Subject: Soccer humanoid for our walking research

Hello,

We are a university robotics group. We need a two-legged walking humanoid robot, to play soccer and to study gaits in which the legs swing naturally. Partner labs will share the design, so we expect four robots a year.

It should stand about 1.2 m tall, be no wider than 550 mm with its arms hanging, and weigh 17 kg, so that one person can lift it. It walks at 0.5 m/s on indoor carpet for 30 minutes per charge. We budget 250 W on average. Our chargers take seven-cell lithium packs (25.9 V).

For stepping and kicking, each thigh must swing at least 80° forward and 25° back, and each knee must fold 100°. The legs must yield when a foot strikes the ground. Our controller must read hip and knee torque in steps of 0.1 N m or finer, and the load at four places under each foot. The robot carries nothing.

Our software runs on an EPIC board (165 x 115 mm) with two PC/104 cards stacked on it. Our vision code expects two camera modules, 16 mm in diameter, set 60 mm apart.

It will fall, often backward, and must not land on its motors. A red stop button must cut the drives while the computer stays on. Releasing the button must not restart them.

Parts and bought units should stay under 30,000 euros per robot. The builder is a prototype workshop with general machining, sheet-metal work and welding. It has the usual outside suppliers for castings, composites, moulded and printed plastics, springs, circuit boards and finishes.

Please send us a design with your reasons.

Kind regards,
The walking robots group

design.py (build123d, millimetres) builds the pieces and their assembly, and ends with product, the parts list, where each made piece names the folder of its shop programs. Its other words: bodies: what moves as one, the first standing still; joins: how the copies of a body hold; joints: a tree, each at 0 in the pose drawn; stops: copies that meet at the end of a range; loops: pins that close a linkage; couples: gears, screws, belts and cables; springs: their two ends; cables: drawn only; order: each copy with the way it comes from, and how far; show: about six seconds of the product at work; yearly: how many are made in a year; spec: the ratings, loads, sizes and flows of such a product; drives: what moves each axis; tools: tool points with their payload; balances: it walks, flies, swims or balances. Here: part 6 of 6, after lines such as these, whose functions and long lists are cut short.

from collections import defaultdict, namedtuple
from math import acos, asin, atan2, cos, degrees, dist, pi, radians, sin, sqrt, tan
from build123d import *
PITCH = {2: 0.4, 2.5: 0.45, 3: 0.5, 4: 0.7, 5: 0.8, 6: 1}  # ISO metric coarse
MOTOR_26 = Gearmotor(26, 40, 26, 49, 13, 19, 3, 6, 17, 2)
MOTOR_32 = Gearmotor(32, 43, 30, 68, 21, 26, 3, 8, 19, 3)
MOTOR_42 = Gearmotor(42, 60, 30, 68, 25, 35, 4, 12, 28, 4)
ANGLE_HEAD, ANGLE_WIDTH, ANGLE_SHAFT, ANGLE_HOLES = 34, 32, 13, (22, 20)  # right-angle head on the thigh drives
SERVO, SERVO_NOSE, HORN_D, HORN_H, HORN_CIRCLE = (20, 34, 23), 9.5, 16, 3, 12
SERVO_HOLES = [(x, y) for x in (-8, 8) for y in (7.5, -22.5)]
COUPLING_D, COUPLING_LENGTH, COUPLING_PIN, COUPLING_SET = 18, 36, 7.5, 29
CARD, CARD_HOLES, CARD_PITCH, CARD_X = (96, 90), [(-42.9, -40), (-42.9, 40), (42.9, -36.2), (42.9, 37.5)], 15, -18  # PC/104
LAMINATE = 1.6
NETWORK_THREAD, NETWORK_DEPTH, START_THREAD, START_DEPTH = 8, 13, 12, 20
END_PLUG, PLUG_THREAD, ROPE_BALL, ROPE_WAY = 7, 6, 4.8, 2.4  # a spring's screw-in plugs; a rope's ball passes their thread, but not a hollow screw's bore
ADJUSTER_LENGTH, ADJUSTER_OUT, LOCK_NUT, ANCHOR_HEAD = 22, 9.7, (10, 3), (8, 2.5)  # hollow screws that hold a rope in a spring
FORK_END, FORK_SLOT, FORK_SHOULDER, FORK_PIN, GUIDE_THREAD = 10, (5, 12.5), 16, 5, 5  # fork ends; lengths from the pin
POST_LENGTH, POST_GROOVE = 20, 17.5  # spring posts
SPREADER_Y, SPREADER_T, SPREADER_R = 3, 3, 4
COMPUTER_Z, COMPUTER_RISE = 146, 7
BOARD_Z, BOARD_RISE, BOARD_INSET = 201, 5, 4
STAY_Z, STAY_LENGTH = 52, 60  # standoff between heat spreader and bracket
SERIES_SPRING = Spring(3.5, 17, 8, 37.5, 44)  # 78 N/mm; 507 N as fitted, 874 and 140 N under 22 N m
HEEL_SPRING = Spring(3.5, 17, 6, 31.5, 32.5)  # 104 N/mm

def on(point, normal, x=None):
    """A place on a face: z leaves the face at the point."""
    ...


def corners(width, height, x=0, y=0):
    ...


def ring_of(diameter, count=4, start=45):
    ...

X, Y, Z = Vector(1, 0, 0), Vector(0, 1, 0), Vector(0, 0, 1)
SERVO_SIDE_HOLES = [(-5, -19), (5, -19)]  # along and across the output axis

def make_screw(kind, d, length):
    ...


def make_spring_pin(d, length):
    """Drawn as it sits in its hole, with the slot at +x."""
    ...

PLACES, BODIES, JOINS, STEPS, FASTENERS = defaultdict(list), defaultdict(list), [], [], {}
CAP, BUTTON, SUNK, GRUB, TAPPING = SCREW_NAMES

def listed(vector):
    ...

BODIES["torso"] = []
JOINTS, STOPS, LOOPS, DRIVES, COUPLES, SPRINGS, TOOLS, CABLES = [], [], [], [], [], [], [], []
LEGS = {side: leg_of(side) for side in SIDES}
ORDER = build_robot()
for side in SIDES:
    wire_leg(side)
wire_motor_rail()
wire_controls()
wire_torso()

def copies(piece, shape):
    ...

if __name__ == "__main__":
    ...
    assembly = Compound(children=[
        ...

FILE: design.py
        *copies("Spring pin 5x24", make_spring_pin(5, 24)),  # Spring pin 5x24
        *copies("Spring pin 5x40", make_spring_pin(5, 40)),  # Spring pin 5x40
        *copies("Spring pin 8x40", make_spring_pin(8, 40)),  # Spring pin 8x40
        *copies("Set screw M3x3", make_screw(GRUB, 3, 3)),  # Set screw M3x3
        *copies("Set screw M3x4", make_screw(GRUB, 3, 4)),  # Set screw M3x4
        *copies("Set screw M3x6", make_screw(GRUB, 3, 6)),  # Set screw M3x6
        *copies("Set screw M4x5", make_screw(GRUB, 4, 5)),  # Set screw M4x5
        *copies("Set screw M4x6", make_screw(GRUB, 4, 6)),  # Set screw M4x6
        *copies("Tapping screw 2.2x9.5", make_screw(TAPPING, 2.2, 9.5)),  # Tapping screw 2.2x9.5
        *copies("Tapping screw 2.9x9.5", make_screw(TAPPING, 2.9, 9.5)),  # Tapping screw 2.9x9.5
    ])


# ================================================================ The product

GREY, ORANGE, DARK = "#6e7172 anodised aluminium", "#f5760f paint", "#3a3c3d anodised aluminium"
MADE = [
    ("aluminium 5052-H32", GREY, "Chest plate, Back plate, Hatch lid, Torso top, Torso side, Heat spreader, Board rack, Waist front, Waist truss, Thigh face, Left foot struts, Right foot struts"),
    ("aluminium 6061-T6", GREY, "Torso floor, Left shoulder block, Right shoulder block, Ankle motor bracket, Drum support, Waist side, Yaw motor clamp, Yaw motor plate, Pelvis strut, Roll spacer, Roll motor plate, "
                                "Drive bridge, Thigh floor, Left shin tube, Right shin tube, Foot frame, Foot bar, Elbow knuckle, Shoulder link"),
    ("aluminium 7075-T6", GREY, "Pelvis beam, Lower brace, Pelvis stirrup, Hip block, Left roll link, Right roll link, Left outer thigh plate, Left inner thigh plate, "
                                "Right outer thigh plate, Right inner thigh plate, Knee cheek, Knee head, Sheath stop, Spring guide, Ankle fork, Ankle cross, Foot block, Shoulder hub, Upper arm, Forearm, Hip stop lever"),
    ("aluminium 7075-T6", DARK, "Joint pulley, Knee pulley, Rope drum"),
    ("aluminium 7075-T6", "#c9cbc0 anodised aluminium", "Neck post"),
    ("alloy steel 42CrMo4", "blackened steel", "Yaw shaft, Yaw pivot, Roll shaft, Hip shaft, Knee shaft, Ankle pitch pin, Ankle roll pin, Neck hub, Ankle pitch spacer, Ankle roll spacer"),
    ("spring steel", "spring steel", "Return spring, Roll spring"),
    ("PA12", ORANGE, "Snout, Ear, Left chest panel, Right chest panel, Left arm cover, Right arm cover, Belt, Hip guard, Tail guard, Left thigh cover, Right thigh cover"),
    ("PA12", "#b4b6ba paint", "Collar, Left knee cap, Right knee cap"),
    ("PA12", "black plastic", "Camera bar, Motor pack tray, Drum keeper, Hip rope keeper, Knee rope keeper"),
    ("PC", "#0c2a12 clear", "Window pane"),
    ("rubber NR", "#55585a rubber", "Foot pad, Roll buffer"),
    ("foam", "black foam", "Motor pack pad, Logic pack pad"),
    ("FR4", "green plastic", "Power board, Logic supply board"),
]


def thread(size, place, depth, male=False, pitch=None):
    return {"male": male, "d": size, "pitch": pitch or PITCH[size], "from": listed(place.position), "to": listed((place * Pos(0, 0, -depth)).position)}


def bought(name, material, finish, grams, *threads, **words):
    return {"bought": name, "material": material, "finish": finish, "grams": grams, **({"threads": list(threads)} if threads else {}), **words}


def gearmotor(piece, name, grams, shaft_grams, threads):
    return {piece: bought(name, "steel", "#1c1d1f paint", grams, *threads), f"{piece} output": bought(name, "steel C45", "steel", shaft_grams)}


def face_threads(motor):
    return [thread(motor.screw, Pos(p), 7) for p in ring_of(motor.circle)]


SPRING_STRESS = 850  # MPa: 0.45 of the wire's strength (EN 13906-2); the drives' peak asks 700


def plugged(spring, grams):
    rate = 81500 * spring.wire ** 4 / 8 / (spring.outer - spring.wire) ** 3 / spring.coils
    limit = SPRING_STRESS * pi * spring.wire ** 3 / 8 / (spring.outer - spring.wire)
    return bought(f"tension spring {spring.wire} x {spring.outer} x {spring.free} of silicon-chrome valve spring wire, with screw-in plugs M6 (DIN 2097), {rate:.0f} N/mm, {round(limit, -1):.0f} N",
                  "spring steel", "spring steel", grams, thread(PLUG_THREAD, on((0, 0, 0), -Z), END_PLUG), thread(PLUG_THREAD, Pos(0, 0, spring.fitted), END_PLUG))


def rings(name, sold_as, *grams):
    words = [{"material": "bearing steel 100Cr6", "finish": "steel", "grams": g} for g in grams] or [{}, {}]
    return {f"Bearing {name} {ring} ring": {"bought": sold_as, **more} for ring, more in zip(("outer", "inner"), words)}


SERVO_NAME, ENCODER_NAME = "bus servo 20 x 34 x 26, 12 V, 1 N m, with idler horn", "hollow-shaft encoder 24 mm, 5 V, 7500 lines (30000 counts), with index"
STOP_NAME, SWITCH_NAME = "latching emergency stop switch for a 16 mm hole, 30 mm head, 2 NC, 5 A", "rectangular rocker switch 21 x 15, cut-out 19.2 x 13, 2-pole, 10 A"
START_NAME = "flush push button for a 12 mm hole, momentary, 1 NO, 5 A"
BOUGHT = {
    **gearmotor("Yaw gearmotor", "brushed DC gear motor 26 mm, 24 V 40 W, planetary gearhead 326:1, 6 N m, encoder", 260, 7, face_threads(MOTOR_26)),
    **gearmotor("Roll gearmotor", "brushed DC gear motor 30 mm, 24 V 60 W, 42 mm planetary gearhead 285:1, 15 N m, encoder", 720, 38, face_threads(MOTOR_42)),
    **gearmotor("Ankle gearmotor", "brushed DC gear motor 30 mm, 24 V 60 W, 32 mm planetary gearhead 103:1, 12 N m peak, encoder", 450, 14, face_threads(MOTOR_32)),
    **gearmotor("Shoulder gearmotor", "brushed DC gear motor 30 mm, 24 V 60 W, 32 mm planetary gearhead 159:1, 8 N m, encoder", 450, 14, face_threads(MOTOR_32)),
    **gearmotor("Thigh gearmotor", "brushed DC gear motor 30 mm, 24 V 60 W, 32 mm planetary gearhead 79:1 with right-angle head, 12 N m peak, encoder", 560, 12,
                [thread(4, on((x, s * ANGLE_HEAD / 2, z), s * Y), 7) for s in (1, -1) for x, z in corners(*ANGLE_HOLES, 0, -ANGLE_WIDTH / 2)]),
    **rings("6805", "BEARING 6805"), **rings("6804", "BEARING 6804"), **rings("6001", "BEARING 6001"), **rings("6802", "BEARING 6802"), **rings("688", "BEARING 688"),
    **rings("F688", "flanged ball bearing F688-2Z, 8 x 16 x 5", 3.2, 1.2), **rings("3804", "double-row angular contact ball bearing 3804-2Z, 20 x 32 x 10", 15, 8),
    "Neck servo case": bought(SERVO_NAME, "PA6-GF30", "black plastic", 20, *[thread(2, Pos(p), 5) for p in SERVO_HOLES],
                              *[thread(2, on((s * SERVO[0] / 2, y, z - SERVO[2] / 2), s * X), 5) for z, y in SERVO_SIDE_HOLES for s in (1, -1)]),
    "Neck servo horns": bought(SERVO_NAME, "aluminium", "black plastic", 3, *[thread(2, on((*p, z), s * Z), HORN_H) for p in ring_of(HORN_CIRCLE, 8) for z, s in ((HORN_H, 1), (-SERVO[2] - HORN_H, -1))]),
    "Joint encoder case": bought(ENCODER_NAME, "aluminium", DARK, 12),
    "Joint encoder hub": bought(ENCODER_NAME, "brass", "brass", 3),
    "Yaw coupling": bought("double-jointed shaft coupling 18 x 36, bores 6 with keyway and 10, 10 N m", "steel", "#4a4c4e paint", 42, thread(4, on((COUPLING_D / 2, 0, COUPLING_SET), X), 5.5)),
    "Camera": bought("USB camera module 16 mm, 5 V 0.5 W, M12 lens", "PC", "black plastic", 6),
    "Amplifier": bought("miniature servo amplifier for DC motors, 12 to 60 V, 5 A (10 A peak), with separate logic supply 9 to 30 V, enable and home inputs", "aluminium", "#26292c paint", 50),
    "Computer": bought("EPIC single-board computer, 1 GHz, flash disk, Ethernet and WLAN, 5 V 15 W", "FR4", "#1f6a2e plastic", 250, *[thread(3, Pos(CARD_X + x, y, LAMINATE), 6) for x, y in CARD_HOLES]),
    "Logic card": bought("PC/104 FPGA card, 72 lines, 5 V 2 W", "FR4", "#1f6a2e plastic", 75),
    "Inertial unit": bought("inertial measurement unit, 5 V 0.4 W", "aluminium", "#e0731c paint", 30),
    "Radio stop": bought("radio emergency stop receiver 76 x 36 x 18, 9 to 30 V 1 W, with two relay contacts that open when the signal is lost, and hand transmitter", "PA6", "black plastic", 60),
    "Motor pack": bought("lithium polymer pack 7S, 25.9 V 6 Ah 20 C, with 60 A fuse, protection board, thermistor, balance lead and keyed 110 A plug", "lithium polymer", "#2c4f9a plastic", 1100),
    "Logic pack": bought("lithium polymer pack 3S, 11.1 V 2.2 Ah, with protection board, thermistor, balance lead, XT30 plug and pull tab", "lithium polymer", "#2c4f9a plastic", 180),
    "Force sensor": bought("film force sensor 14 x 22, 440 N, self-adhesive", "PET", "#55585a plastic", 0.5),
    "Foot amplifier": bought("four-channel amplifier for film force sensors, potted, self-adhesive, 5 V 0.1 W", "PA6", "#55585a plastic", 4),
    "Stop button body": bought(STOP_NAME, "PA6", "black plastic", 10, thread(16, Pos(0, 0, -0.5), 9, True, 1)),
    "Stop button head": bought(STOP_NAME, "PA6", "red plastic", 6),
    "Stop button nut": bought(STOP_NAME, "PA6", "grey plastic", 1.5, thread(16, Pos(0, 0, 4), 4, False, 1)),
    "Stop shroud": bought("protective shroud 48 x 33 for a 16 mm emergency stop switch", "PA6", "yellow plastic", 13),
    "Start button body": bought(START_NAME, "PA6", "black plastic", 3, thread(START_THREAD, Pos(0, 0, -0.5), 9.5, True, 0.75)),
    "Start button head": bought(START_NAME, "PA6", "green plastic", 0.5),
    "Start button nut": bought(START_NAME, "PA6", "grey plastic", 0.3, thread(START_THREAD, Pos(0, 0, 3), 3, False, 0.75)),
    "Main switch housing": bought(SWITCH_NAME, "PA6", "black plastic", 3),
    "Main switch rocker": bought(SWITCH_NAME, "PA6", "black plastic", 1),
    "Network socket": bought("M8 panel socket, 4-pole, for Ethernet, with lead", "brass", "steel", 5, thread(NETWORK_THREAD, Pos(0, 0, -0.5), 9.5, True, 1)),
    "Socket nut": {"bought": "ISO4035 M8x1"},
    "Lock nut": {"bought": f"ISO4035 M{PLUG_THREAD}"},
    "Clinch nut": {"bought": "CLINCH M3"},
    "Series spring": plugged(SERIES_SPRING, 42),
    "Heel spring": plugged(HEEL_SPRING, 35),
    "Rope adjuster": bought("hollow adjusting screw M6 x 22 with spanner flats, for 2 mm wire rope with ball end", "steel C45", "steel", 3.5, thread(PLUG_THREAD, Pos(0, 0, ADJUSTER_OUT), ADJUSTER_LENGTH, True)),
    "Rope anchor": bought("hollow screw M6 x 7 for 2 mm wire rope with ball end", "steel C45", "steel", 2, thread(PLUG_THREAD, Pos(), END_PLUG, True)),
    "Rope ball": bought("swaged ball end 4.8 mm for 2 mm wire rope", "stainless steel 304", "steel", 0.4),
    **{piece: bought(f"fork end 10 x 10 for a 5 mm pin, with M{size} stud", "steel C45", "steel", 10, thread(size, Pos(0, 0, FORK_SHOULDER + END_PLUG), END_PLUG, True))
       for piece, size in (("Heel fork", PLUG_THREAD), ("Guide fork", GUIDE_THREAD))},
    "Stop sleeve": bought("polyurethane buffer sleeve 10 x 6 x 6, 92 Shore A", "TPU", "black rubber", 0.4),
    "Large washer M3": bought("large washer ISO 7093, 3.2 x 9 x 0.8", "steel C45", "steel", 0.35),
    "Key 4x4x16": bought("parallel key DIN 6885 A 4 x 4 x 16", "steel C45", "steel", 1.9),
    "Key 5x5x20": bought("parallel key DIN 6885 A 5 x 5 x 20", "steel C45", "steel", 3.7),
    "Stop buffer": bought("polyurethane buffer sleeve 16 x 23 for an 8 mm pin, bore 7.8, 92 Shore A", "TPU", "black rubber", 4.2),
    "Wave spring": bought("nested wave spring for 16 mm bearings, 15.6 x 12.8, four turns of 0.2, 2.5 free, 80 N at 1.5", "spring steel", "spring steel", 0.4, flexible=True),
    "Home switch": bought("inductive proximity switch 4 x 20, flush, 1 mm on all metals, 5 to 30 V, with lead", "stainless steel 304", "steel", 2),
    **{f"Spring pin {d}x{length}": bought(f"slotted spring pin ISO 8752 {d} x {length}, heavy duty", "spring steel", "blackened spring steel", grams)
       for d, length, grams in ((4, 18, 1.1), (5, 16, 1.5), (5, 24, 2.2), (5, 40, 3.7), (8, 40, 9))},
    "Long clinch standoff": {"bought": f"STANDOFF M3x{SPREADER_T + COMPUTER_RISE}"},
    "Short clinch standoff": {"bought": f"STANDOFF M3x{SPREADER_T + BOARD_RISE}"},
    "Card standoff": bought("PC/104 spacer M3 x 15, brass, with 6 mm stud", "brass", "brass", 3, thread(3, Pos(), 6, True), thread(3, Pos(0, 0, CARD_PITCH), 10)),
    "Stay": bought("hexagon spacer M4 x 60, brass, tapped at both ends", "brass", "brass", 20, thread(4, Pos(0, 0, STAY_LENGTH), 10), thread(4, on((0, 0, 0), -Z), 10)),
    "Sheath adjuster": bought("Bowden cable adjuster M6 x 8 for 5 mm PTFE-lined sheath", "brass", "steel", 4, thread(6, Pos(), 8, True)),
    "Spring post": bought(f"anchor post for tension springs M4 x 10, {POST_LENGTH} long, grooved, with 6 mm head", "steel C45", GREY, 3, thread(4, Pos(), 10, True)),
    "Circlip 8": bought("shaft circlip DIN 471 8 x 0.8, groove 7.6 x 0.9", "spring steel", "blackened spring steel", 0.2, flexible=True),
    "Arm tip": bought("rubber ball cap 18 mm for 8 mm tube", "rubber NR", "#55585a rubber", 3),
    "Round grommet": bought("rubber grommet for a 12 mm hole in 2 mm sheet", "rubber EPDM", "black rubber", 0.3),
    "Oval grommet": bought("oval rubber grommet for a 14 x 26 hole in 3 mm sheet", "rubber EPDM", "black rubber", 0.6),
    "Floor grommet": bought("oval rubber grommet for a 20 x 28 hole in 6 mm plate", "rubber EPDM", "black rubber", 1),
    "Loom clamp": bought("self-adhesive flat cable clamp 30 x 10, with hinged strap", "PA6", "black plastic", 1),
    "Hook and loop pad": bought("self-adhesive hook-and-loop pad pair 22 x 30", "PA6", "black plastic", 0.6),
    **{piece: {"bought": f"{kind} {piece.split()[-1]}", **({} if kind == "ISO2338" else {"finish": "blackened steel"})} for piece, (kind, *_) in FASTENERS.items()},
}


def stride(stance, swing, turn):
    """Half a step: the swing leg comes forward with its knee bent, and lands with 20 degrees of that left while the other pushes off."""
    return [{"move": {f"{swing} hip pitch": -32, f"{swing} knee": 55, f"{swing} ankle pitch": -10, f"{stance} hip pitch": 2, f"{stance} knee": -6, f"{stance} ankle pitch": 4,
                      f"{swing} hip roll": 6, f"{swing} hip yaw": -12, f"{stance} hip yaw": -12, f"{stance} hip roll": 0, f"{stance} shoulder": -20, f"{swing} shoulder": 10, "neck pan": turn}, "seconds": 0.8},
            {"move": {f"{swing} hip pitch": -20, f"{swing} knee": 1, f"{swing} ankle pitch": 11, f"{stance} hip pitch": 18, f"{stance} knee": 5, f"{stance} ankle pitch": -8,
                      f"{swing} hip roll": 0, f"{stance} shoulder": -40, f"{swing} shoulder": 30}, "seconds": 0.7}]


def held(steps):
    """Every drive holds its place until a step moves it."""
    pose = {joint["joint"]: 0 for joint in DRIVES}
    return [{**step, "move": (pose := {**pose, **step["move"]})} for step in steps]


product = {
    "name": "TUlip soccer humanoid",
    "yearly": 4,
    "pieces": {**{piece: {"folder": piece.lower().replace(" ", "_"), "material": material, "finish": finish} for material, finish, names in MADE for piece in names.split(", ")}, **BOUGHT},
    "bodies": dict(BODIES),
    "joins": JOINS,  # dowels are m6 in reamed H7 holes with a removable retaining compound; screws in metal have threadlocker
    "joints": JOINTS,  # the controller keeps the legs apart: the roll motors meet if the two feet turn out by more than 40 degrees in all, and with a foot straight ahead the thigh's cover meets the belt past 90 degrees
    "stops": STOPS,  # hip pitch, knee and ankle pitch are homed on these and on their encoders' index; yaw, roll and shoulders on their home switches
    "loops": LOOPS,
    "couples": COUPLES,
    "springs": SPRINGS,
    "drives": DRIVES,
    "tools": TOOLS,
    # Motor rail: 7S pack, 25.9 V, 120 A, 60 A fuse; 2 x 6 mm2 and a 110 A plug to the power board and its 140 A relay; from there a fuse (20, 25, 30 A), an XT60 and a 2 x 4 mm2 trunk for each row of 3, 4 and 5 amplifiers.
    # The 12 gear motors draw 40 A if all give their rated torque, and 108 A for the instant of a common peak. Braking current goes back to the pack, through a diode if the relay is open; a suppressor clamps the rest.
    # The start button pulls in a small latch relay, which holds itself from the pack, 1 A fuse, through main switch and stop button. It precharges the rail through a diode and 15 ohm, and lets the main relay pull in, 2 A fuse.
    # The rail cannot feed the latch, so the drives stay dead when the stop is released, the pack plugged in or a limb swung. The stop button's second contact takes the enable from all amplifiers, should the main relay weld. The radio stop has a contact in series with each of the two.
    # The neck servos' 12 V 2 A is made from the motor rail, and the inner logic card reads whether it is there.
    # Logic rail: 3S pack, 11.1 V, 5 A fuse on the logic supply board, main switch; then 5 V 4.5 A for computer, cards, joint encoders, sensors and cameras.
    # A branch of it, 0.8 A behind a 2 A fuse, keeps the amplifiers' logic, the motor encoders, the home switches and the radio stop alive through a stop or a change of the motor pack.
    # Both packs come out through the hatch, and are charged on a balancing charger; the robot has no charging socket.
    # Each gear motor (9 A peak) has its own 10 A amplifier on a 2 x 1.5 mm2 tap; one 4 mm cable brings it 2 x 0.75 mm2 and takes back its encoder's lines. Each home switch has a 2 mm lead to its drive's amplifier.
    # The command bus joins the amplifiers to the inner logic card, with the motor counts and the watchdog, and at its other end to the logic supply board. There are no brakes and no fans.
    # The six joint encoders and the two foot amplifiers, with four force sensors each, reach the outer logic card by 2.5 mm shielded leads, which also bring them 5 V from the PC/104 bus.
    # That card also drives the servos' data line (pan, and on from it to tilt). Cameras (USB), inertial unit (serial) and the network socket in the back plug into the computer.
    "cables": CABLES,  # but for the motor rail, the buttons and the servos, each lead is drawn as one strand; plugs and crimps are left off
    "order": ORDER,
    "balances": True,
    "show": held([
        *stride("left", "right", 35), *stride("right", "left", -35),
        {"move": {"left hip pitch": 0, "left knee": 0, "left ankle pitch": 0, "right hip pitch": 20, "right knee": 70, "right ankle pitch": 25, "neck pan": -10, "neck tilt": 45, "right shoulder": -50, "left shoulder": 30}, "seconds": 0.9},
        {"move": {"right hip pitch": -50, "right knee": -10, "right hip roll": 10, "right shoulder": 45, "left shoulder": -70, "neck tilt": 0}, "seconds": 0.6},
        {"move": {**{joint["joint"]: 0 for joint in DRIVES}}, "seconds": 1.2},
    ]),
    "spec": {"grams": 17000, "size": [None, None, 1200], "volts": 25.9, "watts": 250, "run_hours": 0.5},
}
